Hand-over note after the visit to a hire firm for roadworks equipment

They want a mobile traffic light: red, yellow and green on a stand that one worker wheels into place. Two units guard the ends of a one-lane section. Their present ones are heavy and blow over. We would build 1,500 units a year.

What they asked for:

- **Signals:** nominal 200 mm size (within 10 %, EN 12368), at least 200 cd on the axis in every colour. The centre of the red light is at least 1.5 m above the road. The lights can be aimed 45° or more to each side.
- **Working as a pair:** no cable between the units, and no more than 5 s out of step after 120 h. Green should last while vehicles keep coming. A fault must never show green together with red. Time settings are kept under lock.
- **Power:** 120 h, day and night, on the charged batteries they already own: 12 V, 180 Ah, 513 x 223 x 223 mm (EN 50342-4 size B), 45 kg. One worker changes the battery without lifting it over an edge.
- **Handling:** no more than 35 kg without the battery. With it, a pull of 200 N at 1 m above the road must be enough to get it moving.
- **Van:** 1.3 m of inside height, and two units side by side, so at most 650 mm wide and 700 mm deep each. It may come apart, but without tools; the parts may then stand one behind the other.
- **Wind:** at 18 m/s it neither topples nor rolls away, with nothing added.
- **Weather:** -20 to 40 °C, full sun, road spray. Lights and controls to IP44.
- **Repair:** a dead light is put right at the roadside with a screwdriver.
- **Cost:** at most 550 euros to make, without the battery.

We have our own sheet-metal, machining and welding shop. Outside we can call on foundries, plastic moulders and thermoformers, extruders, metal spinners, rubber and foam converters, platers, galvanisers, powder coaters, electronics assemblers and the usual catalogue houses.

---

## What the unit has to bear

The brief's 18 m/s is a limit, so I size for 20 m/s. On three 200 mm lights the pressure gives 250 Pa x 0.29 m x 0.876 m x 1.2 = 76 N, taken as 75 N at 1.43 m: 107 Nm about the road. Box and pole bring it to about 124 Nm. For rough handling I take 250 N on the pole, 0.89 m up.

## Hard to blow over, easy to tip

**1. The battery is the ballast.** It lies low in a box with two feet in front and two wheels behind. Close behind the front flap, it resists a wind from the front with 45 x 9.81 x 0.218 m = 96 Nm about the axle line. The other 28 kg (estimate) add about 34 Nm, 130 Nm in all.

Moving the axle back by the 34 mm that the 700 mm limit leaves would add about 67 x 9.81 x 0.034 = 22 Nm, since wheels and axle move with it. The tipping pull would then be 152 / 0.875 m = 174 N, which uses up half of the slack under the 200 N limit. I keep the axle where it is: 130 / 0.875 = 149 N.

**2. The box is aluminium.** Its plates come to 2.1 litres of metal: 6 kg in aluminium, 17 kg in steel. Steel would take the unit from 28 to 39 kg. Top, sides, back and flap are 2 mm 5052, the floor 3 mm. Embossed tread bars stiffen the 2 mm plates and hide scratches. Embossing leaves flat strips where the outer welds come.

**3. The battery slides.** The floor stands 1 mm above the inner face of the flap when that is open level, so there is no lip on the way out, and only a 1 mm step on the way in. On the level, friction takes about 45 x 9.81 x 0.35 = 155 N. Two rails with flared mouths guide the battery with 2 mm of play each side, and a strap holds it down. The flap is held by a lug through a slot and a linchpin.

Left to itself, the open flap drops at least 22° below level. Pushing the battery up that slope would take about 45 x 9.81 x (0.37 + 0.35 x 0.93) = 310 N, and on the way out it could slide off by itself onto the worker, as tan 22° = 0.40 exceeds the friction of 0.35. With stays from the box, the drawn-out battery could tip the trolley forward. So a stand of folded 2 mm sheet, 138 mm high, goes on the road under the flap's free end and holds it level. It stands on the edges of its two folded sides, each 56 mm deep, and tips only when dragged with 56 / 138 = 0.41 of its load, more than the friction of 0.35. It hangs on the lug behind the same linchpin, so the worker has it in hand before the flap opens.

**4. Wheels are bought, 250 x 64 mm solid rubber,** on a 20 mm steel axle. Tipped, each carries 358 N, 70 mm outside its axle plate: 25 Nm, or 32 MPa. A threefold jolt at a kerb gives 96 MPa, against 235 for S235.

## Two loads for the van

**5. The head lifts off.** Whole, the unit is 1,867 mm high. A folding mast loses: the head is 1,135 mm long and would overhang the 700 mm depth. Instead a steel tube, 56 x 2.5 mm, slips over a 50 mm aluminium post. An M10 wing screw locks the aim. The tube is steel because that thread is worked at every move. Two horns on the post stop the turn at 58° each way, which protects the supply lead.

**6. Braces spread the pole's load.** A 2 mm top cannot carry a pole by itself. Two braces land 132 mm in front of the post's axis, so the 250 N pull puts 250 x 439 / 132 = 831 N on the beam under the post. That 60 x 30 x 3 channel sees about 50 MPa, against some 65 allowed beside a weld.

## Three lights from one set of tools

**7. Three equal chambers, stacked.** One tall moulding would need a tool for 876 mm. One 292 mm tool makes 4,500 pieces a year, which serves the cost aim. The material is polycarbonate, for knocks. The green chamber is the same moulding, drilled. If the stack were held only at its floor, wind would pull about 320 N on each of two plastic threads there, gust after gust. So the steel tube runs through all six end walls and takes the bending.

**8. Halogen bulbs, 10 W.** LED inserts draw less, but cost many times as much, and the battery is given and needed as ballast. The cost aim decides for now, but hard frost reopens the choice. With electronics the unit draws 12.5 W, or 1.04 A.

**9. Optics.** A spun reflector of 35 mm focal length sends the light forward. Flutes inside the lens spread it about 16° each way. The weather side is smooth, so that dirt washes off.

**10. Doors that open by hand.** All three swing on one 4 mm rod at the right. Two springy closers each snap over a catch at the left. The gasket is 8 mm soft foam. The chamber's edge overlaps it by 3.6 mm, of which I expect 2.0 to 2.8 mm to remain once door and hinge give. A 28 mm deep rib keeps the door flat. From 20 to 70 °C the chambers outgrow the rod by 876 x 50 x 49e-6 = 2.1 mm, so the rod has about 2.4 mm of end play.

## Keeping step without a cable

**11. A locked controller behind the green chamber** holds one board with a temperature-compensated clock. At 2 ppm each, two units part by 432,000 s x 4e-6 = 1.7 s in 120 h, or 3.0 s at 3.5 ppm in frost or heat. Green is fed through a relay that drops on a fault and whenever red is driven. Clock and relay are not drawn.

**12. A bought radar under the head** holds green while vehicles approach, provided the radio link reaches the other unit.

## How it is made

- **Chambers, doors, lenses, hoods, rings, cap:** injection moulded; even walls, draft, cored bosses.
- **Box plates:** punched and embossed; flat strips at the outer welds.
- **Floor, feet, lug, hinge and axle plates:** laser cut.
- **Controller case and door, radar carrier, flap stand:** laser cut and folded; gaps at the corners, which are then welded shut on the case.
- **Post, braces, beams, legs, tubes:** sawn stock, drilled or milled where needed. The mounting tube is galvanised after welding.
- **Reflectors:** spun, polished and anodised; soft aluminium, rounded corners. A mandrel costs less than press tools at 4,500 a year.
- **Gaskets:** die-cut foam, flat.
- **Bought:** battery, wheels, linchpin, bulbs and holders, radar, lock, connectors, fasteners.

## Order of assembly

1. Weld rails, stop, sides, back and the bar with its legs and feet to the floor, and axle and hinge plates to the sides. Weld post, braces, beams and the crossbar that carries the lug to the top, then join the two.
2. Fit axle, spacers and wheels.
3. Stack the chambers on their joining rings and fit the cap.
4. Fit the radar, push the tube up through the stack, and insert bolt sleeves and O-rings.
5. Bolt tube and controller case to the green chamber at 5 Nm; fit panel and controller door.
6. Build up the lamp doors, hang them and push in the rod. With the rod's head resting on the top hinge ear, set its retainer 2.4 mm below the lowest one.
7. Set the head on the post, tighten the wing screw and plug in the lead.
8. Slide in the battery, strap and connect it. Hang the flap on its two dowels, hook the stand over the lug and pin both.

## Against the brief

- **Signal size:** met; 201 mm opening, 195 mm fluted field.
- **200 cd:** to be tested. I estimate 1,800 cd before the tint; red passes about a fifth, 360 cd.
- **Red light 1.5 m up:** met, 1.72 m.
- **Aim 45°:** met, 58°.
- **No cable between the units:** met; each has its own battery and radio.
- **In step within 5 s:** met by calculation for the clocks, 3.0 s at worst; how closely two units can be started is to be tested.
- **Held green, safe faults:** not shown. Each single fault, such as a welded relay contact or a lost radio link, must be worked through for both units, then tested.
- **Settings locked:** met. The battery flap has only a linchpin, so it is open to theft; the buyer must be asked whether a padlock should replace it.
- **120 h:** met on paper in mild weather; 120 h x 1.04 A = 125 Ah, 69 % of the battery's 180 Ah. At -20 °C a lead-acid battery gives only some 50 to 60 %, at most 108 Ah, so a miss is to be expected there. Lamps that draw less, such as LED inserts, are needed before release.
- **Battery change without lifting over an edge:** met on a level road. There is no lip on the way out, and the stand's 138 mm match the height of the level flap's underside, 129 + 10 - 1 mm. The push is then about 155 N. As long as there is no brake, the wheels must be chocked for it: even with the battery in place the feet carry only 130 / 0.45 = 289 N, and they may slide at half of that.
- **35 kg:** estimated 28 kg, to be weighed.
- **200 N pull:** about 149 N, to be tested.
- **Van:** met; 571 mm wide, 666 mm deep, trolley 1,059 mm and head 1,135 mm high. They part by hand. The head has no stand of its own and must be strapped upright.
- **18 m/s, upright:** met by calculation for wind from the front with the lights straight ahead, 0.81 x 124 = 100 Nm against 130. Turned lights also catch it with their hoods and sides. That case and wind from the side must still be worked out, then tested; if either moment is too high, the axle must go back or the wheels and feet further apart.
- **18 m/s, not rolling:** missed. With bare feet and no brake it can creep on a smooth road from about 15 m/s. It needs chocks there and on slopes, and sandbags above 20 m/s at the latest. Before release a parking brake that locks both wheels must be added, or the light could roll into the traffic. Its hold at 18 m/s on a wet road has to be tested, and it adds some cost and weight. The model still lacks this brake.
- **Weather and IP44:** to be tested. The door gaskets' squeeze must be measured on first mouldings. The seal under the head is only a collar stretched round the tube. The battery box is vented, not sealed.
- **Screwdriver repair:** met for a burnt-out bulb; the door opens by hand, and two screws free the lamp.
- **550 euros:** not costed; parts, work, tools, the brake and the lamps that draw less must be added up before release. Shared tools and the customer's own battery serve it.

One trade-off remains: the single hinge rod is cheap, but taking the top door off means drawing the rod from all three.

design.py (build123d, millimetres) builds the pieces and their assembly, and ends with product, the parts list, where each made piece names the folder of its shop programs. Its other words: bodies: what moves as one, the first standing still; joins: how the copies of a body hold; joints: a tree, each at 0 in the pose drawn; after: joints that move first; holds_by: the pair that keeps a setting, or hand, or load; lifts_off: kept on by its weight, or free to be pulled out; stops: copies that meet at the end of a range; cables: drawn only; order: each copy with the way it comes from, and how far; show: about six seconds of the product at work; comes_out: pulls right out; limbs: a latch, tab or flap that bends as part of its piece; yearly: how many are made in a year; spec: the ratings, loads, sizes and flows of such a product. Part 1 of 3:

FILE: design.py
"""Portable roadworks traffic light: three halogen chambers on a pole, over a wheeled battery box."""

from functools import cache
from math import atan, cos, degrees, dist, radians, sin, sqrt, tan

from build123d import *


SIDES = (-1, 1)

# Running gear
WHEEL_D, WHEEL_W, TRACK, RIM_D = 250, 64, 482, 170
AXLE_D, AXLE_Y, AXLE_Z, AXLE_CHAMFER = 20, 480, WHEEL_D / 2, 1
AXLE_L = TRACK + WHEEL_W + 20
AXLE_PLATE_W, AXLE_PLATE_H, PLATE_T = 60, 56, 6
SPACER_D, SPACER_WALL = 25, 2
LEG_D, LEG_WALL, LEG_X, LEG_Y, FOOT_D = 30, 2.5, 141, 30, 62
LEG_BAR_W, LEG_BAR_T = 50, 8

# Battery box
BOX_W, BOX_D, BOX_H, BOX_Z = 330, 600, 315, 136
SHEET, FLOOR_T, FRONT_Y = 2, 3, 2.5
TOP_Z, PANEL_D, PANEL_H, INNER_W = BOX_Z + BOX_H, BOX_D - FRONT_Y, BOX_H - SHEET, BOX_W - 2 * SHEET
UNDER_Z = BOX_Z + 3  # the floor stands level with the open flap, so that the battery slides out
MID_Y, FLOOR_Z, LEG_L = FRONT_Y + PANEL_D / 2, UNDER_Z + FLOOR_T, UNDER_Z - LEG_BAR_T - PLATE_T
SPACER_L = (TRACK - WHEEL_W - BOX_W) / 2 - PLATE_T - 0.5
TREAD, TREAD_SHIFT, TREAD_EDGE = 58, Vector(-17, -17), 6.5
BAR_L, BAR_W, BAR_H, BAR_PITCH = 31, 2.8, 1, 8
WELD_BAND = 26  # plain strip along the foot of each side
HEADER_W, HEADER_H, BEAM_W, BEAM_H, BEAM_WALL = 30, 10, 60, 30, 3
STOP_L, STOP_LEG, STOP_WALL, DRAIN_D = 150, 25, 3, 10
BATTERY_L, BATTERY_W, BATTERY_H, POLE_H = 513, 223, 223, 19  # EN 50342-4 size B
BATTERY_Y, BATTERY_PLAY = 5, 2  # close behind the flap, where it weighs most on the feet
RAIL_Y, RAIL_L, RAIL_H, RAIL_R, FLARE_L, FLARE = 100, 420, 50, 5, 100, 25  # side rails with a flared mouth
STRAP_X, STRAP_Y, STRAP_W, STRAP_T, STRAP_SLOT = 122, 125, 25, 1.2, 4
POLES = {"plus": (70, 19.5), "minus": (-70, 17.9)}  # x and diameter of the 1:9 taper posts, EN 50342-2
POLE_Y, POLE_Z = BATTERY_Y + 45, FLOOR_Z + BATTERY_H - POLE_H
LINE_FUSE, LINE_FUSE_Y = (32, 40, 0, 14), POLE_Y + 120

# Flap, hinge and catch
HINGE_D, HINGE_WALL, HINGE_Y, HINGE_Z = 20, 4, -10, 129
HINGE_PLATE_L, HINGE_PLATE_H, HINGE_PLATE_T, HINGE_PLATE_MID = 60, 38, 8, (11, 5)
DOWEL_D, DOWEL_L, DOWEL_BORE, DOWEL_DEPTH = 12, 30, 12.3, 25  # grooved pin ISO 8745
FLAP_W, FLAP_Z = BOX_W - 1, HINGE_Z - 4
FLAP_H = TOP_Z - FLAP_Z
LUG_W, LUG_OUT, LUG_Z = 30, 22, TOP_Z - SHEET - HEADER_H - PLATE_T
SLOT_W, SLOT_H, SLOT_Z = LUG_W + 3, 11, LUG_Z + PLATE_T / 2 + 1
PIN_D, PIN_L, PIN_Y, RING_D, RING_WIRE = 7.5, 42, -9, 46, 3.4  # linchpin DIN 11023, size 8
RING_Z, RING_LEAN = LUG_Z + PLATE_T + 8, 8
STAND_W, STAND_H, STAND_D = 214, HINGE_Z - HINGE_Y - BAR_H, 60  # stands on the road and holds the open flap level
STAND_Y, STAND_Z, STAND_SLOT_H, STAND_OUT = -BAR_H - 0.2, TOP_Z - 70, 9, FLAP_H + 20  # hangs on the lug, behind the linchpin

# Pole
POST_D, POST_WALL, POST_Y = 50, 4, 405
POST_DRAIN_D, POST_DRAIN_Z, LEAD_Y = 4, 12, POST_Y + 60  # the battery lead leaves the box behind the post
HORN_W, HORN_H, HORN_R = 10, 14, 6.5  # two horns on the post end the head's turn
BRACE_W, BRACE_T, BRACE_WALL, BRACE_RISE, BRACE_SLOPE, BRACE_SPREAD = 30, 15, 2, 168, 43, 44
BRACE_VENT = 3
BRACE_RUN = BRACE_RISE / tan(radians(BRACE_SLOPE)) - BRACE_W / 2 / sin(radians(BRACE_SLOPE))
BRACE_L = BRACE_RUN / cos(radians(BRACE_SLOPE))
BRACE_Y = POST_Y - (POST_D / 2 + BRACE_RUN) * cos(radians(BRACE_SPREAD))
TUBE_D, TUBE_WALL, TUBE_Z = 56, 2.5, 732
BOSS_D, BOSS_L, WING_D, WING_L, WING_PITCH, WING_Z = 22, 18, 10, 30, 1.5, 790

# Chamber: x to the right, y up and z toward the traffic, from the middle of its flange
PITCH, HEAD_Z, FLANGE_Y = 292, 990, 269
WIDTH, RIM_WALL, RIM_FRONT, RIM_BACK = 290, 3, 2, -16
BODY, BACK_W, DEPTH, WALL, CORNER, END_DRAFT, DRAFT = 258, 210, 190, 3.5, 14, 1, 0.6
SEAL_Z, SEAL_TAPER = 9.1, 4  # the sealing edge squeezes the door gasket by 30% once door and hinge have given
STACK_Z, STACK_D, STACK_PCD, STACK_OD, STACK_HOLE = FLANGE_Y - POST_Y, 57, 72, 90, 4.6
WIRE_X, WIRE_HOLE = -STACK_PCD / 2, 9  # the lamp leads pass beside the tube
END_Y = BODY / 2 + STACK_Z * tan(radians(END_DRAFT))
RING_HALF = PITCH / 2 - END_Y
STACK_SCREWS = [Vector(STACK_PCD / 2, 0).rotate(Axis.Z, 45 + 90 * n) for n in range(4)]
BOLT_YS, BOLT_HOLE, SADDLE_D = (-85, 50), 9, 19
SLEEVE_D, SLEEVE_HOLE, O_RING_CORD, O_RING_SINK = 12, 12.3, 2, 17.4
SLEEVE_L = DEPTH + STACK_Z + TUBE_D / 2 - 0.2  # limits what the bolts squeeze out of tube and saddle
LEAD_IN_L, LEAD_IN_ANGLE, LEAD_IN_R = 1, 20, 0.2  # the O-ring goes on over the sleeve's rear end, ISO 3601-2
SLEEVE_NOSE_D = SLEEVE_D - 2 * LEAD_IN_L * tan(radians(LEAD_IN_ANGLE))
BACK_WAY, WAY_D, SENSOR_AT, SENSOR_D = (-45, -88), 20, (-60, 105), 12
GLAND_AT, GLAND_D = (-88, -30), 16
ROD_X, ROD_Z, ROD_D, ROD_HOLE, EAR_W, EAR_Z = 136.5, 10.8, 4, 4.3, 18, 16.5
ROD_PLAY = 2  # the retainer is set this far below the chambers, which outgrow the rod in the sun
ROD_L, ROD_HEAD = 3 * PITCH + ROD_PLAY + 5, (7, 1.5)  # headed above and retained below
CLOSER_Y, CLOSER_W, CLOSER_T, CLOSER_END = 92, 20, 2, RIM_BACK - 9
CATCH_W, CATCH_H, CATCH_L, CLOSER_GAP = 4, 3.8, 10, 1  # the closers hook 2.5 deep
CLOSER_X, WINDOW_Z, WINDOW_W, WINDOW_H = -WIDTH / 2 - CLOSER_GAP - CLOSER_T / 2, RIM_BACK - 0.1, CATCH_W + 4, CATCH_L
ROOT_R = 0.8  # at the foot of moulded walls and bosses
CAP_H, STACK_SEAL_D, STACK_SEAL_W, STACK_SEAL_T, STACK_SEAL_GAP, FLOOR_SEAL_BORE = 14, 94, 6, 3, 2, TUBE_D - 2

# Door, lens and hood, in the chamber's axes
DOOR_W, DOOR_H, DOOR_Z, DOOR_T, SKIRT_Z = WIDTH - 7.5, PITCH - 7.5, 13.5, 3, 6
FACE_Z = DOOR_Z + DOOR_T
OPENING_D, BEZEL_H, COLLAR_D, COLLAR_H, RIB = 201, 9, 244, 11, 2.4
SEAL_OUT, SEAL_IN, SEAL_T, SEAL_RADII = 264, 240, 8, (17, 5)
FRAME_W, FRAME_T, FRAME_H, FRAME_R = SEAL_IN - 2, 2, 28, SEAL_RADII[1] - 1
LENS_D, LENS_T, LENS_RISE, LENS_RIM = 214, 3, 26, 3
DOME_R = ((OPENING_D / 2 - 1) ** 2 + LENS_RISE**2) / (2 * LENS_RISE)
LENS_SEAL_T, LENS_Z, SEAT_D = 4, DOOR_Z - 2.7, LENS_D + 1.6
WEB_FROM, WEB_ANGLES, WEB_W, WEB_H = (230, -120), range(8, 57, 5), 1.6, 0.6
FLUTES, FLUTE_W, FLUTE_H = 13, 7.5, 0.9  # ring flutes inside the lens spread the beam 16 degrees each way
KEY_W, KEY_L = 10, 3  # keeps the web upright
CLIP_R, CLIP_L, CLIP_W, CLIP_T, CLIP_END, CLIP_HOLE, CLIP_ANGLES = 113, 20, 12, 1.5, 7, 4, (45, 135, 225, 315)
HOOD_D, HOOD_L, HOOD_T, HOOD_FLARE, HOOD_FOOT, HOOD_LOW, HOOD_TIP_LOW = 229, 200, 3, 2.6, 9, -58, -14
HOOD_Z, HOOD_SCREW_R, HOOD_SCREWS = FACE_Z + BEZEL_H, 106.5, (90, 210, 270, 330)

# Reflector and lamp
MIRROR_R, MIRROR_T, MIRROR_FLAT, FOCAL, MIRROR_HOLE = 98, 1, 28, 35, 20
MIRROR_Z = LENS_Z - LENS_T - LENS_RIM
CLIP_Z = MIRROR_Z - MIRROR_T
FLAT_Z = MIRROR_Z - (MIRROR_R**2 - MIRROR_FLAT**2) / (4 * FOCAL)
FOCUS_Z = MIRROR_Z - MIRROR_R**2 / (4 * FOCAL) + FOCAL
HOLDER_PLATE_D, HOLDER_PLATE_T, HOLDER_SCREW_X, CLINCH_HOLE, NIPPLE_L = 50, 1.5, 19, 4.2, 9
HOLDER_Z, BULB_LCL, BULB_PINS = FLAT_Z - MIRROR_T, 14, 4  # G4 cap, IEC 60061
HOLDER_H = FOCUS_Z - BULB_LCL - HOLDER_Z

TUBE_TOP = HEAD_Z + 2.5 * PITCH + BODY / 2  # the tube runs through all six end walls and takes the wind off the joints
POST_TOP = HEAD_Z + PITCH / 2 + BOLT_YS[0] - SLEEVE_D / 2  # the lower sleeve rests here

# Radar: z up from the middle of its mount
MOUNT_L, MOUNT_W, MOUNT_H, MOUNT_Z, RADAR_SCREW_X, RADAR_HOLE = 116, 50, 30, -43, 30, 5.5
CARRIER_W, CARRIER_D, CARRIER_H = 113, 62, 13
RADAR_W, RADAR_H, RADAR_D, RADAR_FRONT = 124, 53, 110, -58
RADAR_TOP = -MOUNT_H - CARRIER_H - 1.5
RADAR_OUTLET = (-RADAR_W / 2 - 16, -11, RADAR_TOP - 18)

# Controller: y up and z backward from the back of the green chamber
CASE_W, CASE_H, CASE_D, CASE_Y = 190, 200, 70, -15
PIVOT_X, PIVOT_Z, EAR_R, PIVOT_HOLE, PIVOT_WASHER = -CASE_W / 2 - 8, CASE_D - 8, 8, 5.3, 6
LID_Z, LID_FLANGE, LID_GAP = CASE_D + 3.3 + SHEET, 22, 6
LID_SEAL_T, LID_SEAL_W, LID_SEAL_R = 5, 10, 3
LID_SEAL = (CASE_W - SHEET + LID_SEAL_W, CASE_H - SHEET + LID_SEAL_W)  # the case's rim runs along its middle
SOCKET_D, SOCKET_Z, SOCKET_L, COUPLING_D, PLUG_L = 16, 22, 14, 18, 50
LOCK_X, LOCK_D, LOCK_FLATS, LOCK_L, CAM_R, CAM_T = 58, 19, 16, 15, 25, 2
KEEPER_L, KEEPER_LEG, KEEPER_WALL = 30, 15, 3
CAM_Z = LID_Z - LOCK_L - 0.5 - CAM_T
DIAL_W, DIAL_H, DIAL_Z, DIAL_POSTS = 180, 190, 40, (160, 170)
BOARD_W, BOARD_H, BOARD_T, BOARD_Y, BOARD_POSTS, BOARD_GAP = 146, 80, 2, 38, (136, 70), 16
BOARD_Z = DIAL_Z - BOARD_GAP
KNOB_X, KNOB_Y, DISPLAY_Y, WINDOW = 46, 14, 22, (32, 15)
SWITCH_X, FUSE_X, CONTROL_Y, ROCKER_HOLE, BUTTON_D, BUTTON_TRAVEL, FUSE_D = -50, 50, -35, (19.2, 12.9), 12, 2, 12
RADIO_AT, RADIO_L, ANTENNA_Z = (40, 30), 28, -80
TERMINAL_Y, TERMINAL_PITCH = -30, 5.08
TERMINALS = {"J1": (-56, 2), "J2": (-41, 6), "J3": (-5, 3), "J4": (16, 2), "J5": (32, 2)}  # x of the first way, and ways

UP = (Align.CENTER, Align.CENTER, Align.MIN)
DOWN = (Align.CENTER, Align.CENTER, Align.MAX)


def grid(w, h, y=0):
    return [(i * w / 2, y + j * h / 2) for i in SIDES for j in SIDES]


# ---------------------------------------------------------------- Tread plate


def tread(w, h, plain=(), foot=0):
    """The bars of a w x h plate as (x, y, angle, length): whole, or half beside an edge or a plain spot (x, y, r)."""

    def fits(p):
        inside = abs(p.X) < w / 2 - TREAD_EDGE and foot + TREAD_EDGE - h / 2 < p.Y < h / 2 - TREAD_EDGE
        return inside and all(dist((p.X, p.Y), (x, y)) > r for x, y, r in plain)

    bars, cells = [], int(max(w, h) / TREAD) + 2
    for i in range(-cells, cells):
        for j in range(i % 2 - 2 * cells, 2 * cells, 2):
            angle = -45 if i % 2 else 45
            along = Vector(BAR_L, 0).rotate(Axis.Z, angle)
            for k in range(-2, 3):
                mid = TREAD_SHIFT + Vector(i, j) * TREAD / 2 + Vector(-along.Y, along.X) * k * BAR_PITCH / BAR_L
                for at, share in ((mid, 1), (mid + along / 4, 0.5), (mid - along / 4, 0.5)):
                    if all(fits(at + along * share * n / 4) for n in range(-2, 3)):
                        bars.append((at.X, at.Y, angle, BAR_L * share))
                        break
    return bars


@cache
def bar_faces(length):
    with BuildPart() as bar:
        with BuildSketch():
            Rectangle(length + 2 * BAR_H, BAR_W + 2 * BAR_H)
        extrude(amount=BAR_H, taper=45)
    return bar.faces().sort_by(Axis.Z)


def emboss(plate, bars):
    """Raises the bars out of both faces of a flat plate, one slanting row of groups at a time."""
    under, *faces, over = plate.faces().sort_by(Axis.Z)
    rows = {}
    for x, y, angle, length in bars:
        row = round((x + y - TREAD_SHIFT.X - TREAD_SHIFT.Y) / TREAD)
        rows.setdefault(row, []).append((Location((x, y), angle), bar_faces(length)))
    for flat, level in ((under, Pos()), (over, Pos(Z=SHEET))):
        for row in range(-10, 11):
            band = level * Location(TREAD_SHIFT + Vector(row, row) * TREAD / 2, 45) * Face.make_rect(TREAD / 2**0.5, 3 * BOX_D)
            if strip := flat.intersect(band):
                spots = [(level * at, bar) for at, bar in rows.get(row, [])]
                faces.append(strip.faces()[0].make_holes([at * bar[0].outer_wire() for at, bar in spots]))
                faces += [at * face for at, bar in spots for face in bar[1:]]
    return Solid(Shell(faces))


def top_bars():
    feet = [POST_D / 2 + BRACE_RUN + n * BRACE_W / 2 for n in (-1, 0, 1)]
    spread = radians(BRACE_SPREAD)
    plain = [(s * r * sin(spread), POST_Y - MID_Y - r * cos(spread), 19) for s in SIDES for r in feet]
    return tread(BOX_W, PANEL_D, plain + [(0, POST_Y - MID_Y, POST_D / 2 + 7), (0, LEAD_Y - MID_Y, GLAND_D + 2)])


def side_bars():
    return tread(PANEL_D, PANEL_H, foot=WELD_BAND)


def back_bars():
    return tread(INNER_W, PANEL_H)


def flap_bars():
    return tread(FLAP_W, FLAP_H, [(n * LUG_W / 3, SLOT_Z - FLAP_Z - FLAP_H / 2, 16) for n in (-1, 0, 1)], foot=6)


# ---------------------------------------------------------------- Trolley


def make_box_top():
    with BuildPart() as top:
        with BuildSketch():
            Rectangle(BOX_W, PANEL_D)
            with Locations((0, LEAD_Y - MID_Y)):
                Circle((GLAND_D + 0.5) / 2, mode=Mode.SUBTRACT)
        extrude(amount=SHEET)
    return emboss(top.part, top_bars())


def make_box_side():
    with BuildPart() as side:
        Box(PANEL_D, PANEL_H, SHEET, align=UP)
    return emboss(side.part, side_bars())


def make_box_back():
    with BuildPart() as back:
        Box(INNER_W, PANEL_H, SHEET, align=UP)
    return emboss(back.part, back_bars())


def make_flap():
    with BuildPart() as flap:
        with BuildSketch():
            Rectangle(FLAP_W, FLAP_H)
            with Locations((0, SLOT_Z - FLAP_Z - FLAP_H / 2)):
                Rectangle(SLOT_W, SLOT_H, mode=Mode.SUBTRACT)
        extrude(amount=SHEET)
    return emboss(flap.part, flap_bars())


def make_box_floor():
    with BuildPart() as floor:
        with BuildSketch():
            Rectangle(INNER_W, PANEL_D - SHEET)
            with GridLocations(INNER_W - 50, PANEL_D - 160, 2, 2):
                Circle(DRAIN_D / 2, mode=Mode.SUBTRACT)
            with Locations((0, STRAP_Y - MID_Y + SHEET / 2)), GridLocations(2 * STRAP_X + STRAP_SLOT, 0, 2, 1):
                SlotCenterToCenter(STRAP_W + 2, STRAP_SLOT, rotation=90, mode=Mode.SUBTRACT)
        extrude(amount=FLOOR_T)
    return floor.part


def make_header():
    with BuildPart() as header:
        with BuildSketch(Plane.YZ):
            Rectangle(HEADER_W, HEADER_H)
            Rectangle(HEADER_W - 2 * SHEET, HEADER_H - 2 * SHEET, mode=Mode.SUBTRACT)
        extrude(amount=INNER_W / 2, both=True)
    return header.part


def make_brace_beam():
    # One under the feet of the braces, one under the post
    with BuildPart() as beam:
        with BuildSketch(Plane.YZ):
            Rectangle(BEAM_W, BEAM_H, align=(Align.CENTER, Align.MIN))
            with Locations((0, BEAM_WALL)):
                Rectangle(BEAM_W - 2 * BEAM_WALL, BEAM_H, align=(Align.CENTER, Align.MIN), mode=Mode.SUBTRACT)
        extrude(amount=INNER_W / 2, both=True)
    return beam.part


def make_leg_bar():
    with BuildPart() as bar:
        Box(INNER_W, LEG_BAR_W, LEG_BAR_T)
    return bar.part


def angle_bar(leg, wall, length):
    with BuildPart() as bar:
        with BuildSketch(Plane.YZ):
            Rectangle(leg, wall, align=Align.MIN)
            Rectangle(wall, leg, align=Align.MIN)
        extrude(amount=length / 2, both=True)
    return bar.part


def make_battery_stop():
    return angle_bar(STOP_LEG, STOP_WALL, STOP_L)


def make_battery_rail():
    with BuildPart() as rail:
        with BuildSketch(Plane.XZ):
            with BuildLine() as guide:
                Line((-RAIL_L, 0), (0, 0))
                bend = JernArc((0, 0), (1, 0), 2 * FLOOR_T, FLARE)
                PolarLine(bend @ 1, FLARE_L, FLARE)
                offset(guide.wire(), FLOOR_T, side=Side.LEFT)
            make_face()
        extrude(amount=RAIL_H / 2, both=True)
        fillet([edge for edge in rail.edges() if abs(edge.length - FLOOR_T) < 0.01], RAIL_R)
    return rail.part


def make_lug():
    with BuildPart() as lug:
        with BuildSketch() as outline:
            with Locations((0, -LUG_OUT)):
                Rectangle(LUG_W, LUG_OUT + FRONT_Y + HEADER_W - 5, align=(Align.CENTER, Align.MIN))
            fillet(outline.vertices(), 3)
            with Locations((0, PIN_Y)):
                Circle(PIN_D / 2 + 0.5, mode=Mode.SUBTRACT)
        extrude(amount=PLATE_T)
    return lug.part


def make_hinge_plate():
    with BuildPart() as plate:
        with BuildSketch():
            with Locations(HINGE_PLATE_MID):
                RectangleRounded(HINGE_PLATE_L, HINGE_PLATE_H, 9)
        extrude(amount=HINGE_PLATE_T)
        Hole(DOWEL_D / 2)
    return plate.part


def make_hinge_tube():
    with BuildPart() as tube:
        add(pipe(HINGE_D, HINGE_WALL, FLAP_W))
        with Locations(Plane.XY.offset(FLAP_W), Plane.YX):
            Hole(DOWEL_BORE / 2, DOWEL_DEPTH)
    return tube.part


def make_axle_plate():
    with BuildPart() as plate:
        with BuildSketch():
            with Locations((0, AXLE_PLATE_H / 2 - AXLE_D - 2)):
                RectangleRounded(AXLE_PLATE_W, AXLE_PLATE_H, 8)
            Circle(AXLE_D / 2 + 0.2, mode=Mode.SUBTRACT)
        extrude(amount=PLATE_T)
    return plate.part


def make_axle():
    with BuildPart() as axle:
        Cylinder(AXLE_D / 2, AXLE_L)
        chamfer(axle.edges().filter_by(GeomType.CIRCLE), AXLE_CHAMFER)
    return axle.part

def pipe(d, wall, length):
    with BuildPart() as tube:
        with BuildSketch():
            Circle(d / 2)
            Circle(d / 2 - wall, mode=Mode.SUBTRACT)
        extrude(amount=length)
    return tube.part


def make_spacer():
    return pipe(SPACER_D, SPACER_WALL, SPACER_L)


def make_leg():
    return pipe(LEG_D, LEG_WALL, LEG_L)


def make_foot():
    with BuildPart() as foot:
        Cylinder(FOOT_D / 2, PLATE_T, align=UP)
        Hole(PLATE_T / 2)  # vents the leg
    return foot.part


def make_post():
    with BuildPart() as post:
        add(pipe(POST_D, POST_WALL, POST_TOP - TOP_Z + HORN_H))
        with BuildSketch(Plane.YZ):
            with Locations((0, POST_TOP - TOP_Z + POST_D / 2)), GridLocations(POST_D + HORN_W, 0, 2, 1):
                RectangleRounded(POST_D, POST_D, HORN_R)
        extrude(amount=POST_D, both=True, mode=Mode.SUBTRACT)
        with Locations(Plane((0, POST_D / 2, POST_DRAIN_Z), z_dir=(0, 1, 0))):
            Hole(POST_DRAIN_D / 2, 2 * POST_WALL)
    return post.part

def make_brace():
    with BuildPart() as brace:
        with BuildSketch(Plane.YZ):
            Rectangle(BRACE_W, BRACE_T)
            Rectangle(BRACE_W - 2 * BRACE_WALL, BRACE_T - 2 * BRACE_WALL, mode=Mode.SUBTRACT)
        extrude(amount=2 * BRACE_L, both=True)
        split(bisect_by=Plane((0, 0, 0), z_dir=Vector(0, 1, 0).rotate(Axis.Z, -BRACE_SLOPE)))
        split(bisect_by=Plane((BRACE_L, 0, 0), z_dir=Vector(-1, 0, 0).rotate(Axis.Z, -BRACE_SLOPE)))
        with Locations(Plane((BRACE_L / 2, -BRACE_W / 2, 0), z_dir=(0, -1, 0))):
            Hole(BRACE_VENT / 2, 2 * BRACE_WALL)
    return brace.part


# ---------------------------------------------------------------- Mounting tube


def make_mounting_tube():
    with BuildPart() as tube:
        add(pipe(TUBE_D, TUBE_WALL, TUBE_TOP - TUBE_Z))
        with Locations(*[Plane((0, 0, HEAD_Z + PITCH / 2 + y - TUBE_Z), z_dir=(0, 1, 0)) for y in BOLT_YS]):
            Hole(SLEEVE_HOLE / 2)
        with Locations(Plane((0, TUBE_D / 2, WING_Z - TUBE_Z), z_dir=(0, 1, 0))):
            Hole(BOSS_D / 2, TUBE_D / 4)
    return tube.part


def make_screw_boss():
    with BuildPart() as boss:
        Cylinder(BOSS_D / 2, BOSS_L, align=UP)
        Hole(WING_D / 2)
    return boss.part


def make_bolt_sleeve():
    lead_in = [(SLEEVE_NOSE_D / 2, 0), (SLEEVE_D / 2, LEAD_IN_L)]
    with BuildPart() as sleeve:
        with BuildSketch(Plane.XZ) as wall:
            Polygon((BOLT_HOLE / 2, 0), *lead_in, (SLEEVE_D / 2, SLEEVE_L), (BOLT_HOLE / 2, SLEEVE_L), align=None)
            fillet([wall.vertices().sort_by_distance(corner)[0] for corner in lead_in], LEAD_IN_R)
        revolve(axis=Axis.Z)
    return sleeve.part


# ---------------------------------------------------------------- Signal head


def roots(moulding, z):
    """The inside corners where walls and bosses stand on the level z."""
    level = [edge for edge in moulding.edges() if all(abs((edge @ n).Z - z) < 0.01 for n in (0, 0.5, 1))]
    return [edge for edge in level if edge.is_interior]


def tub(inset):
    """The chamber's body behind its flange, inset from the outside."""
    with BuildPart() as body:
        with BuildSketch():
            RectangleRounded(BODY - 2 * inset, BODY - 2 * inset, CORNER - inset)
        with BuildSketch(Plane.XY.offset(inset - DEPTH)):
            RectangleRounded(BACK_W - 2 * inset + 0.3 * inset, BODY - 2 * inset - 2 * (DEPTH - inset) * tan(radians(END_DRAFT)), CORNER - inset)
        loft(ruled=True)
        fillet(body.edges().group_by(Axis.Z)[0], 7 - inset)
    return body.part


# Holes through the chamber's two end walls, as (x, z, diameter)
END_HOLES = [(0, STACK_Z, STACK_D), (WIRE_X, STACK_Z, WIRE_HOLE), (ROD_X, ROD_Z, ROD_HOLE)] + [(p.X, STACK_Z + p.Y, STACK_HOLE) for p in STACK_SCREWS]


@cache
def make_chamber():
    with BuildPart() as chamber:
        # Rim with a flange across it
        with BuildSketch(Plane.XY.offset(RIM_BACK)):
            RectangleRounded(WIDTH, PITCH, 4)
        extrude(amount=RIM_FRONT - RIM_BACK, taper=DRAFT)
        for z, way in ((0, 1), (-WALL, -1)):
            with BuildSketch(Plane.XY.offset(z)):
                RectangleRounded(WIDTH - 2 * RIM_WALL, PITCH - 2 * RIM_WALL, 1.5)
            extrude(amount=way * -RIM_BACK, taper=-DRAFT, mode=Mode.SUBTRACT)
        # Body, with the sealing edge that presses into the door gasket
        add(tub(0))
        with BuildSketch():
            RectangleRounded(BODY, BODY, CORNER)
        extrude(amount=SEAL_Z, taper=SEAL_TAPER)
        add(tub(WALL), mode=Mode.SUBTRACT)
        with BuildSketch():
            RectangleRounded(BODY - 2 * WALL, BODY - 2 * WALL, CORNER - WALL)
        extrude(amount=SEAL_Z, taper=-SEAL_TAPER, mode=Mode.SUBTRACT)
        fillet(roots(chamber, 0) + roots(chamber, -WALL), ROOT_R)
        # Saddles for the mounting tube
        with Locations(*[(0, y, WALL - DEPTH) for y in BOLT_YS]):
            reach = STACK_Z - TUBE_D / 2 + 3 + DEPTH - WALL
            Cone(SADDLE_D / 2, SADDLE_D / 2 - 0.4, reach, align=UP)
            Cone(SLEEVE_HOLE / 2 - 0.4, SLEEVE_HOLE / 2 - 0.1, reach, align=UP, mode=Mode.SUBTRACT)
        with Locations((0, 0, STACK_Z)):
            Cylinder(TUBE_D / 2, BODY - 40, rotation=(90, 0, 0), mode=Mode.SUBTRACT)
        # Hinge ears
        with BuildSketch(Plane.XY.offset(RIM_FRONT)):
            with Locations(*[(ROD_X - 4, s * (PITCH - RIM_WALL - 0.1) / 2) for s in SIDES]):
                Rectangle(EAR_W, RIM_WALL - 0.4)
        extrude(amount=EAR_Z - RIM_FRONT, taper=DRAFT)
        # Catches for the door closers: a land and a ramp
        for s in SIDES:
            for z, height, width in ((0, CATCH_H, CATCH_W), (1, CATCH_H, CATCH_W), (CATCH_L, -0.3, CATCH_W - 0.5)):
                with BuildSketch(Plane.XY.offset(RIM_BACK + z)):
                    with Locations((1 - WIDTH / 2, s * CLOSER_Y)):
                        Rectangle(height + 1, width, align=(Align.MAX, Align.CENTER))
            loft(ruled=True)
        with BuildSketch(Plane.XZ):
            for x, z, d in END_HOLES:
                with Locations((x, z)):
                    Circle(d / 2)
        extrude(amount=PITCH, both=True, mode=Mode.SUBTRACT)
    return chamber.part


# Holes drilled in the green chamber: (x, y, diameter) in its back, (x, z, diameter) in its floor
BACK_HOLES = [(*BACK_WAY, WAY_D), (*SENSOR_AT, SENSOR_D + 0.5)]
BACK_DRILL, FLOOR_DRILL = 30, 12
FLOOR_HOLES = [(s * RADAR_SCREW_X, MOUNT_Z, RADAR_HOLE) for s in SIDES] + [(*GLAND_AT, GLAND_D + 0.5)]


def make_green_chamber():
    with BuildPart() as chamber:
        add(make_chamber())
        # The countersinks seat an O-ring round each sleeve
        with Locations(*[Pos(0, y, -DEPTH) * Rot(X=180) for y in BOLT_YS]):
            CounterSinkHole(SLEEVE_HOLE / 2, O_RING_SINK / 2, BACK_DRILL, 90)
        for x, y, d in BACK_HOLES:
            with Locations(Pos(x, y, -DEPTH) * Rot(X=180)):
                Hole(d / 2, BACK_DRILL)
        for x, z, d in FLOOR_HOLES:
            with Locations(Pos(x, -BODY / 2, z) * Rot(X=90)):
                Hole(d / 2, FLOOR_DRILL)
    return chamber.part


def make_joining_ring():
    # Its ends follow the draft of the chambers' end walls: the bosses bear on them, and the rim stops short by the gasket
    end = Plane((0, 0, RING_HALF), z_dir=Vector(0, 0, -1).rotate(Axis.X, END_DRAFT))
    with BuildPart() as ring:
        with BuildSketch():
            Circle(STACK_OD / 2)
            Circle(STACK_OD / 2 - RIB, mode=Mode.SUBTRACT)
        extrude(amount=RING_HALF, taper=DRAFT)
        split(bisect_by=end.offset(STACK_SEAL_GAP))
        with Locations(*STACK_SCREWS):
            Cone(4.4, 4.2, RING_HALF + 1, align=UP)
        split(bisect_by=end)
        with BuildSketch():
            Circle(STACK_OD / 2 - 1)
        extrude(amount=RIB / 2)
        fillet(roots(ring, RIB / 2), ROOT_R)
        Hole(STACK_D / 2)
        with Locations((WIRE_X, 0)):
            Hole(WIRE_HOLE / 2)
        with Locations(*STACK_SCREWS):
            Cone(1.6, 1.8, RING_HALF + 1, align=UP, mode=Mode.SUBTRACT)
        mirror(about=Plane.XY)
    return ring.part


def make_top_cap():
    with BuildPart() as cap:
        with Locations((0, 0, STACK_SEAL_GAP)):
            Cone(STACK_OD / 2, STACK_OD / 2 - 0.3, CAP_H + RIB - STACK_SEAL_GAP, align=UP)
        fillet(cap.edges().sort_by(Axis.Z)[-1], 3)
        Cone(STACK_OD / 2 - RIB, STACK_OD / 2 - RIB - 0.3, CAP_H, align=UP, mode=Mode.SUBTRACT)
        with Locations(*STACK_SCREWS):
            Cone(4.2, 4.4, CAP_H, align=UP)
        fillet(roots(cap, CAP_H), ROOT_R)
        with Locations(*STACK_SCREWS):
            Cone(1.8, 1.6, CAP_H, align=UP, mode=Mode.SUBTRACT)
    return cap.part


def make_stack_gasket():
    return pipe(STACK_SEAL_D, STACK_SEAL_W, STACK_SEAL_T)


def make_floor_gasket():
    # Stuck under the green chamber, it hugs the tube and shuts the spare holes
    return pipe(STACK_SEAL_D, (STACK_SEAL_D - FLOOR_SEAL_BORE) / 2, STACK_SEAL_T)


def make_door():
    with BuildPart() as door:
        with BuildSketch(Plane.XY.offset(DOOR_Z)):
            RectangleRounded(DOOR_W, DOOR_H, 3.5)
        extrude(amount=DOOR_T)
        fillet(door.edges().group_by(Axis.Z)[-1], 2.5)
        # Skirt, deeper at the two hinge knuckles
        with BuildSketch(Plane.XY.offset(DOOR_Z)):
            RectangleRounded(DOOR_W, DOOR_H, 3.5)
            RectangleRounded(DOOR_W - 2 * RIB, DOOR_H - 2 * RIB, 1, mode=Mode.SUBTRACT)
        extrude(amount=SKIRT_Z - DOOR_Z, taper=DRAFT)
        # A rib inside the gasket keeps the door flat between knuckles and closers
        with BuildSketch(Plane.XY.offset(DOOR_Z)):
            RectangleRounded(FRAME_W, FRAME_W, FRAME_R)
            RectangleRounded(FRAME_W - 2 * FRAME_T, FRAME_W - 2 * FRAME_T, FRAME_R - FRAME_T, mode=Mode.SUBTRACT)
        extrude(amount=-FRAME_H, taper=DRAFT)
        fillet(roots(door, DOOR_Z), ROOT_R)
        with BuildSketch(Plane.XY.offset(SKIRT_Z)):
            with Locations(*[(ROD_X, s * (DOOR_H - RIB) / 2) for s in SIDES]):
                Rectangle(4, RIB - 0.4)
        extrude(amount=-1.5)
        with Locations((ROD_X, 0, ROD_Z)):
            Cylinder(ROD_HOLE / 2, PITCH, rotation=(90, 0, 0), mode=Mode.SUBTRACT)
        # Bezel and collar, with the hood's screw bosses between them
        with BuildSketch(Plane.XY.offset(FACE_Z)):
            Circle(COLLAR_D / 2)
            Circle(COLLAR_D / 2 - RIB, mode=Mode.SUBTRACT)
        extrude(amount=COLLAR_H, taper=1)
        with Locations((0, 0, FACE_Z)):
            Cone(OPENING_D / 2 + RIB + 0.4, OPENING_D / 2 + RIB + 0.2, BEZEL_H, align=UP)
        with Locations(*[Rot(Z=angle) * Pos(HOOD_SCREW_R, 0, FACE_Z) for angle in HOOD_SCREWS]):
            Cone(3.8, 3.6, BEZEL_H, align=UP)
        fillet(roots(door, FACE_Z), ROOT_R)
        with Locations(*[Rot(Z=angle) * Pos(HOOD_SCREW_R, 0, FACE_Z) for angle in HOOD_SCREWS]):
            Cone(1.15, 1.25, BEZEL_H, align=UP, mode=Mode.SUBTRACT)
        with Locations((0, 0, DOOR_Z)):
            Cone(OPENING_D / 2, OPENING_D / 2 + 0.2, DOOR_T + BEZEL_H, align=UP, mode=Mode.SUBTRACT)
        # Seat for lens and reflector, with a gap for the lens key and bosses for the clips
        with BuildSketch(Plane.XY.offset(DOOR_Z)):
            Circle(SEAT_D / 2 + RIB)
            Circle(SEAT_D / 2, mode=Mode.SUBTRACT)
            with Locations((0, -LENS_D / 2)):
                Rectangle(KEY_W + 0.5, KEY_W, mode=Mode.SUBTRACT)
        extrude(amount=CLIP_Z - DOOR_Z, taper=DRAFT)
        with Locations(*[Rot(Z=angle) * Pos(CLIP_R, 0, CLIP_Z) for angle in CLIP_ANGLES]):
            Cone(3.6, 3.8, DOOR_Z - CLIP_Z, align=UP)
            Cone(1.5, 1.4, DOOR_Z - CLIP_Z, align=UP, mode=Mode.SUBTRACT)
        # Two springy closers, whose windows snap over the chamber's catches
        for s in SIDES:
            with BuildSketch(Plane.XY.offset(DOOR_Z)):
                with Locations((CLOSER_X - CLOSER_T / 2, s * CLOSER_Y)):
                    Rectangle(10, CLOSER_W, align=(Align.MIN, Align.CENTER))
            extrude(amount=DOOR_T)
            with BuildSketch(Plane.XY.offset(DOOR_Z)):
                with Locations((CLOSER_X, s * CLOSER_Y)):
                    Rectangle(CLOSER_T, CLOSER_W)
            extrude(amount=CLOSER_END - DOOR_Z, taper=DRAFT)
            with Locations((CLOSER_X, s * CLOSER_Y, WINDOW_Z)):
                Box(2 * CLOSER_T, WINDOW_W, WINDOW_H, align=UP, mode=Mode.SUBTRACT)
            fillet(door.edges().sort_by_distance((CLOSER_X + CLOSER_T / 2, s * CLOSER_Y, DOOR_Z))[0], ROOT_R)
    return door.part


def make_door_gasket():
    with BuildPart() as gasket:
        with BuildSketch():
            RectangleRounded(SEAL_OUT, SEAL_OUT, SEAL_RADII[0])
            RectangleRounded(SEAL_IN, SEAL_IN, SEAL_RADII[1], mode=Mode.SUBTRACT)
        extrude(amount=SEAL_T)
    return gasket.part


def make_lens():
    centre, inside = Pos(Z=LENS_RISE - DOME_R) * Rot(X=90), DOME_R - LENS_T
    crests = [(n * FLUTE_W, LENS_RISE - DOME_R + sqrt(inside**2 - (n * FLUTE_W) ** 2)) for n in range(FLUTES + 1)]
    # Web of ribs across the flutes: two fans, from points below and to each side
    with BuildPart() as web:
        with BuildSketch(Plane.XY.offset(-LENS_T)):
            for s in SIDES:
                with Locations((s * WEB_FROM[0], WEB_FROM[1])):
                    for angle in WEB_ANGLES:
                        Rectangle(4 * LENS_D, WEB_W, rotation=-s * angle)
            Circle(OPENING_D / 2 - 4, mode=Mode.INTERSECT)
        extrude(amount=2 * LENS_RISE)
        with Locations(centre):
            Sphere(inside - WEB_H, mode=Mode.SUBTRACT)
    with BuildPart() as hollow:
        with BuildSketch(Plane.XZ):
            with BuildLine():
                for inner, outer in zip(crests, crests[1:]):
                    SagittaArc(inner, outer, FLUTE_H)
                Polyline(crests[-1], (OPENING_D / 2 - 2, -LENS_T), (0, -LENS_T), crests[0])
            make_face()
        revolve(axis=Axis.Z)
        add(web.part, mode=Mode.SUBTRACT)
    # The weather face is smooth
    with BuildPart() as lens:
        with Locations(centre):
            Sphere(DOME_R)
        split(bisect_by=Plane.XY)
        with BuildSketch():
            Circle(LENS_D / 2)
            with Locations((0, -LENS_D / 2)):
                Rectangle(KEY_W, 2 * KEY_L)
        extrude(amount=-LENS_T)
        add(hollow.part, mode=Mode.SUBTRACT)
        # Rim that the reflector lies on
        with BuildSketch(Plane.XY.offset(-LENS_T)):
            Circle(LENS_D / 2)
            Circle(LENS_D / 2 - LENS_T, mode=Mode.SUBTRACT)
        extrude(amount=-LENS_RIM, taper=2)
    return lens.part


def make_lens_gasket():
    return pipe(LENS_D, (LENS_D - OPENING_D) / 2, LENS_SEAL_T)


def make_lens_clip():
    with BuildPart() as clip:
        with BuildSketch():
            with Locations((CLIP_END - CLIP_L / 2, 0)):
                RectangleRounded(CLIP_L, CLIP_W, CLIP_W / 4)
            Circle(CLIP_HOLE / 2, mode=Mode.SUBTRACT)
        extrude(amount=-CLIP_T)
    return clip.part


def hood_cone(inset=0):
    with BuildPart() as cone:
        Cone(HOOD_D / 2 - inset, HOOD_D / 2 - inset + HOOD_L * tan(radians(HOOD_FLARE)), HOOD_L, align=UP)
    return cone.part


def make_hood():
    with BuildPart() as hood:
        add(hood_cone())
        add(hood_cone(HOOD_T).split(Plane.XY.offset(HOOD_T)), mode=Mode.SUBTRACT)
        # Open underneath, from the foot ring to the tip
        with BuildSketch(Plane.YZ) as opening:
            Polygon((-HOOD_D, HOOD_FOOT), (HOOD_LOW, HOOD_FOOT), (HOOD_TIP_LOW, HOOD_L), (HOOD_D, HOOD_L), (HOOD_D, 2 * HOOD_L), (-HOOD_D, 2 * HOOD_L), align=None)
            fillet(opening.vertices().sort_by_distance((0, HOOD_TIP_LOW, HOOD_L))[0], 30)
        extrude(amount=HOOD_D, both=True, mode=Mode.SUBTRACT)
        Hole(OPENING_D / 2 + 1)
        with Locations(*[Rot(Z=angle) * Pos(HOOD_SCREW_R, 0) for angle in HOOD_SCREWS]):
            Cylinder(1.6, HOOD_T, align=UP, mode=Mode.SUBTRACT)
    return hood.part


def mirror_line():
    """The reflector's bright side, as (radius, z): flat back, parabola, flange."""
    sag = (MIRROR_R - MIRROR_FLAT) * MIRROR_FLAT / (4 * FOCAL)
    with BuildLine() as line:
        Line((MIRROR_HOLE / 2, FLAT_Z), (MIRROR_FLAT, FLAT_Z))
        Bezier((MIRROR_FLAT, FLAT_Z), ((MIRROR_FLAT + MIRROR_R) / 2, FLAT_Z + sag), (MIRROR_R, MIRROR_Z))
        Line((MIRROR_R, MIRROR_Z), (LENS_D / 2, MIRROR_Z))
        fillet(line.vertices().sort_by(Axis.X)[1:3], 4)
    return line.wire()


def make_reflector():
    with BuildPart() as reflector:
        with BuildSketch(Plane.XZ):
            make_face(mirror_line().offset_2d(MIRROR_T, side=Side.RIGHT).edges())
        revolve(axis=Axis.Z)
        with Locations(*[(s * HOLDER_SCREW_X, 0) for s in SIDES]):
            Hole(CLINCH_HOLE / 2)
    return reflector.part


def make_holder_plate():
    with BuildPart() as plate:
        with BuildSketch():
            Circle(HOLDER_PLATE_D / 2)
            Circle(5.2, mode=Mode.SUBTRACT)
            with GridLocations(2 * HOLDER_SCREW_X, 0, 2, 1):
                Circle(1.7, mode=Mode.SUBTRACT)
        extrude(amount=HOLDER_PLATE_T)
    return plate.part


def make_hinge_rod():
    with BuildPart() as rod:
        Cylinder(ROD_D / 2, ROD_L, align=DOWN)
        Cylinder(ROD_HEAD[0] / 2, ROD_HEAD[1], align=UP)
    return rod.part


# ---------------------------------------------------------------- Folded sheet: flap stand, radar carrier and controller

FOLD = 2 * SHEET  # outside radius of every bend


def tray(w, h, height, sides):
    """A flat bottom of w x h with a flange folded up at each angle in sides, with a gap at each corner."""
    with BuildPart() as folded:
        Box(w, h, SHEET, align=UP)
        for angle in sides:
            reach, span = (h / 2, w) if angle % 180 else (w / 2, h)
            with BuildSketch(Plane.XZ.rotated((0, 0, angle))):
                with Locations((reach, FOLD)):
                    Circle(FOLD)
                    Circle(FOLD - SHEET, mode=Mode.SUBTRACT)
                    Rectangle(FOLD, FOLD, align=(Align.MIN, Align.MAX), mode=Mode.INTERSECT)
            extrude(amount=span / 2, both=True)
            with Locations(Rot(Z=angle) * Pos(reach + FOLD - SHEET / 2, 0, FOLD)):
                Box(SHEET, span + 2 * (FOLD - SHEET - 0.2), height - FOLD, align=UP)
    return folded.part


CARRIER_TRAY = (CARRIER_W - 2 * FOLD, CARRIER_D - FOLD, CARRIER_H, (0, 90, 180))
CASE_TRAY = (CASE_W - 2 * FOLD, CASE_H - 2 * FOLD, CASE_D, (0, 180, 90, 270))
STAND_TRAY = (STAND_W - 2 * FOLD, STAND_H - 2 * (FOLD - SHEET - 0.2), STAND_D, (0, 180))
LID_ENDS = (PIVOT_X - EAR_R, CASE_W / 2 + LID_GAP + SHEET - FOLD)
LID_X = sum(LID_ENDS) / 2
LID_TRAY = (LID_ENDS[1] - LID_ENDS[0], CASE_H + 2 * (PIVOT_WASHER + SHEET - FOLD), LID_FLANGE, (0, 90, 270))

def make_flap_stand():
    with BuildPart() as stand:
        add(tray(*STAND_TRAY))
        with BuildSketch():
            with Locations((0, LUG_Z + PLATE_T - STAND_SLOT_H / 2 - STAND_Z)):
                Rectangle(SLOT_W, STAND_SLOT_H)
        extrude(amount=SHEET, mode=Mode.SUBTRACT)
    return stand.part


def make_radar_mount():
    with BuildPart() as mount:
        Box(MOUNT_L, MOUNT_W, MOUNT_H)
        with GridLocations(2 * RADAR_SCREW_X, 0, 2, 1):
            Hole(RADAR_HOLE / 2)
    return mount.part


def make_radar_carrier():
    with BuildPart() as carrier:
        add(tray(*CARRIER_TRAY))
        with GridLocations(2 * RADAR_SCREW_X, 0, 2, 1):
            Hole(RADAR_HOLE / 2)
    return carrier.part


def make_controller_case():
    # Drawn as it leaves the brake; its four corners are then TIG welded shut
    with BuildPart() as case:
        add(tray(*CASE_TRAY))
        for y in (CASE_H / 2, SHEET - CASE_H / 2):
            with BuildSketch(Plane.XZ.offset(-y)):
                with Locations((PIVOT_X, PIVOT_Z)):
                    Circle(EAR_R)
                    Rectangle(2 * EAR_R, 2 * EAR_R, align=(Align.MIN, Align.CENTER))
                    Circle(PIVOT_HOLE / 2, mode=Mode.SUBTRACT)
            extrude(amount=SHEET)
        with Locations(*[(0, y - CASE_Y) for y in BOLT_YS]):
            Hole(BOLT_HOLE / 2)
        with Locations((-BACK_WAY[0], BACK_WAY[1] - CASE_Y)):
            Hole(WAY_D / 2)
        with Locations(*grid(*DIAL_POSTS)):
            Hole(3.55)
        with Locations(Pos(0, -CASE_H / 2, SOCKET_Z) * Rot(X=90)):
            Hole(SOCKET_D / 2 + 0.2, SHEET)
    return case.part


def make_lock_keeper():
    return angle_bar(KEEPER_LEG, KEEPER_WALL, KEEPER_L)


def make_controller_door():
    with BuildPart() as lid:
        add(tray(*LID_TRAY))
        with Locations(Pos(PIVOT_X - LID_X, 0, LID_Z - PIVOT_Z) * Rot(X=90)):
            Hole(PIVOT_HOLE / 2)
        with BuildSketch():
            with Locations((LOCK_X - LID_X, 0)):
                Circle(LOCK_D / 2 + 0.1)
                Rectangle(LOCK_D + 1, LOCK_FLATS + 0.2, mode=Mode.INTERSECT)
        extrude(amount=SHEET, mode=Mode.SUBTRACT)
    return lid.part


def make_controller_gasket():
    with BuildPart() as gasket:
        with BuildSketch():
            RectangleRounded(*LID_SEAL, LID_SEAL_R)
            RectangleRounded(*[size - 2 * LID_SEAL_W for size in LID_SEAL], LID_SEAL_R, mode=Mode.SUBTRACT)
        extrude(amount=LID_SEAL_T)
    return gasket.part

def make_control_panel():
    with BuildPart() as panel:
        with BuildSketch():
            RectangleRounded(DIAL_W, DIAL_H, 4)
            for spots, d in (
                (grid(*DIAL_POSTS), 4.5),
                (grid(*BOARD_POSTS, BOARD_Y), 4.2),
                ([(s * KNOB_X, BOARD_Y + KNOB_Y) for s in SIDES], 7),
                ([(0, CONTROL_Y)], BUTTON_D + 0.2),
                ([(FUSE_X, CONTROL_Y)], FUSE_D + 0.3),
            ):
                with Locations(*spots):
                    Circle(d / 2, mode=Mode.SUBTRACT)
            with Locations((0, BOARD_Y + DISPLAY_Y)):
                RectangleRounded(*WINDOW, 1, mode=Mode.SUBTRACT)
            with Locations((SWITCH_X, CONTROL_Y)):
                Rectangle(*ROCKER_HOLE, mode=Mode.SUBTRACT)
            # Notch to pass the lock keeper
            with Locations((DIAL_W / 2, 0)):
                RectangleRounded(2 * KEEPER_LEG, KEEPER_L + 6, 2, mode=Mode.SUBTRACT)
        extrude(amount=SHEET)
    return panel.part


def make_controller_board():
    with BuildPart() as board:
        with BuildSketch():
            Rectangle(BOARD_W, BOARD_H)
            with Locations(*grid(*BOARD_POSTS)):
                Circle(1.6, mode=Mode.SUBTRACT)
            with Locations(*grid(2 * KNOB_X, 11.2, KNOB_Y)):  # the encoders' mounting legs
                Circle(1.3, mode=Mode.SUBTRACT)
        extrude(amount=BOARD_T)
    return board.part


# ---------------------------------------------------------------- Bought parts


def turned(*steps, bore=0):
    """A round part from (diameter, from z, to z) steps."""
    with BuildPart() as part:
        for d, low, high in steps:
            with Locations((0, 0, low)):
                Cylinder(d / 2, high - low, align=UP)
        if bore:
            Hole(bore / 2)
    return part.part


def hexagon(flats, height, bore=0, *steps):
    with BuildPart() as part:
        with BuildSketch():
            RegularPolygon(flats / 2, 6, major_radius=False)
        extrude(amount=height)
        if steps:
            add(turned(*steps))
        if bore:
            Hole(bore / 2)
    return part.part


def screw(d, length, head_d, head_h, socket=0):
    with BuildPart() as part:
        add(turned((d, -length, 0), (head_d, 0, head_h)))
        fillet(part.edges().sort_by(Axis.Z)[-1], head_h * (0.1 if socket else 0.55))
        with BuildSketch(Plane.XY.offset(head_h)):
            if socket:
                RegularPolygon(socket / 2, 6, major_radius=False)
            else:
                Rectangle(d, d / 5)
                Rectangle(d / 5, d)
        extrude(amount=-head_h / 2, mode=Mode.SUBTRACT)
    return part.part


def grommet(grip):
    return turned((WAY_D + 4, -1.5, 0), (WAY_D, 0, grip), (WAY_D + 4, grip, grip + 1.5), bore=WAY_D - 4)


def make_tyre():
    with BuildPart() as tyre:
        with BuildSketch(Plane.XZ) as section:
            with Locations((RIM_D / 2, 0)):
                Rectangle((WHEEL_D - RIM_D) / 2, WHEEL_W, align=(Align.MIN, Align.CENTER))
            fillet(section.vertices().group_by(Axis.X)[-1], 9)
            with Locations((WHEEL_D / 2, 0)), GridLocations(0, 8, 1, 6):
                Rectangle(2, 1.2, mode=Mode.SUBTRACT)
        revolve(axis=Axis.Z)
    return tyre.part


def make_wheel_hub():
    # Six ribs between boss and rim
    with BuildPart() as hub:
        add(pipe(RIM_D, 4, WHEEL_W - 8).moved(Pos(Z=4 - WHEEL_W / 2)))
        Cylinder(RIM_D / 2 - 1, 4)
        with PolarLocations(RIM_D / 4, 6):
            Box(RIM_D / 2 - 4, 3, WHEEL_W - 24)
        Cylinder(AXLE_D - 2, WHEEL_W)
        Hole(AXLE_D / 2 + 0.15)
    return hub.part


def make_axle_cap():
    with BuildPart() as cap:
        Cylinder(AXLE_D - 2, 9, align=UP)
        fillet(cap.edges().sort_by(Axis.Z)[-1], 6)
        Cylinder(AXLE_D / 2 - 0.04, 7.5, align=UP, mode=Mode.SUBTRACT)
    return cap.part


def make_linchpin():
    with BuildPart() as pin:
        add(turned((PIN_D, -PIN_L - 8, -8), (PIN_D + 3, -8, 4.5)))
        chamfer(pin.edges().filter_by(GeomType.CIRCLE).sort_by(Axis.Z)[0], 1.5)
        Cylinder(RING_WIRE / 2 + 0.9, 2 * PIN_D, rotation=(0, 90, 0), mode=Mode.SUBTRACT)
    return pin.part


def make_linchpin_ring():
    # Its two offset ends, which spring it shut, are drawn as a closed ring
    with BuildPart() as ring:
        with Locations((0, -RING_D / 2)):
            Torus(RING_D / 2, RING_WIRE / 2)
    return ring.part


def make_wing_screw():
    with BuildPart() as wing:
        Cylinder(WING_D / 2, WING_L, align=DOWN)
        Cone(10, 8, 12, align=UP)
        with BuildSketch(Plane.XZ):
            with Locations((0, 2)):
                Trapezoid(20, 10, 120, align=(Align.CENTER, Align.MIN))
            with GridLocations(30, 0, 2, 1), Locations((0, 15)):
                Circle(10)
        extrude(amount=2, both=True)
    return wing.part


def make_tube_cap():
    with BuildPart() as cap:
        add(turned((TUBE_D - 2 * TUBE_WALL + 0.08, -12, 0), (TUBE_D, 0, 3)))
        Cylinder(TUBE_D / 2 - 2 * TUBE_WALL, 12, align=DOWN, mode=Mode.SUBTRACT)
    return cap.part


def make_battery():
    with BuildPart() as battery:
        Box(BATTERY_W, BATTERY_L, BATTERY_H - POLE_H, align=(Align.CENTER, Align.MIN, Align.MIN))
        fillet(battery.edges().filter_by(Axis.Z), 8)
        for x, d in POLES.values():
            with Locations((x, POLE_Y - BATTERY_Y, BATTERY_H - POLE_H)):
                Cone(d / 2, d / 2 - POLE_H / 18, POLE_H, align=UP)
    return battery.part


def make_battery_strap():
    half = [(STRAP_X, UNDER_Z), (STRAP_X, FLOOR_Z), (BATTERY_W / 2, POLE_Z)]
    with BuildPart() as strap:
        with BuildSketch(Plane.XZ):
            inside = Polygon(*half, *[(-x, z) for x, z in reversed(half)], align=None)
            offset(amount=STRAP_T)
            add(inside, mode=Mode.SUBTRACT)
        extrude(amount=STRAP_W / 2, both=True)
        with Locations((0, 0, POLE_Z)):
            Box(45, STRAP_W + 6, 12, align=UP)  # cam buckle
    return strap.part


def make_supply_plug():
    with BuildPart() as plug:
        add(turned((COUPLING_D + 6, 0, 14), (COUPLING_D + 1, 14, PLUG_L - 12), (12, PLUG_L - 12, PLUG_L)))
        Cylinder(COUPLING_D / 2, 9, align=UP, mode=Mode.SUBTRACT)
    return plug.part


def pole_clamp(d):
    # Its insulating shell covers the post
    with BuildPart() as clamp:
        with Locations((0, 6, 2)):
            Box(30, 44, POLE_H + 2, align=UP)
        fillet(clamp.edges().filter_by(Axis.Z), 8)
        Cone(d / 2, d / 2 - POLE_H / 18, POLE_H, align=UP, mode=Mode.SUBTRACT)
    return clamp.part


def make_lamp_holder():
    with BuildPart() as holder:
        add(turned((10, -NIPPLE_L, 0), (17, 0, HOLDER_H)))
        with Locations((0, 0, HOLDER_H)), GridLocations(BULB_PINS, 0, 2, 1):
            Hole(0.35, 8)
    return holder.part


def make_bulb():
    with BuildPart() as bulb:
        Cylinder(4.5, BULB_LCL + 8, align=UP)
        fillet(bulb.edges().sort_by(Axis.Z)[-1], 4)
        with GridLocations(BULB_PINS, 0, 2, 1):
            Cylinder(0.35, 7.5, align=DOWN)
    return bulb.part
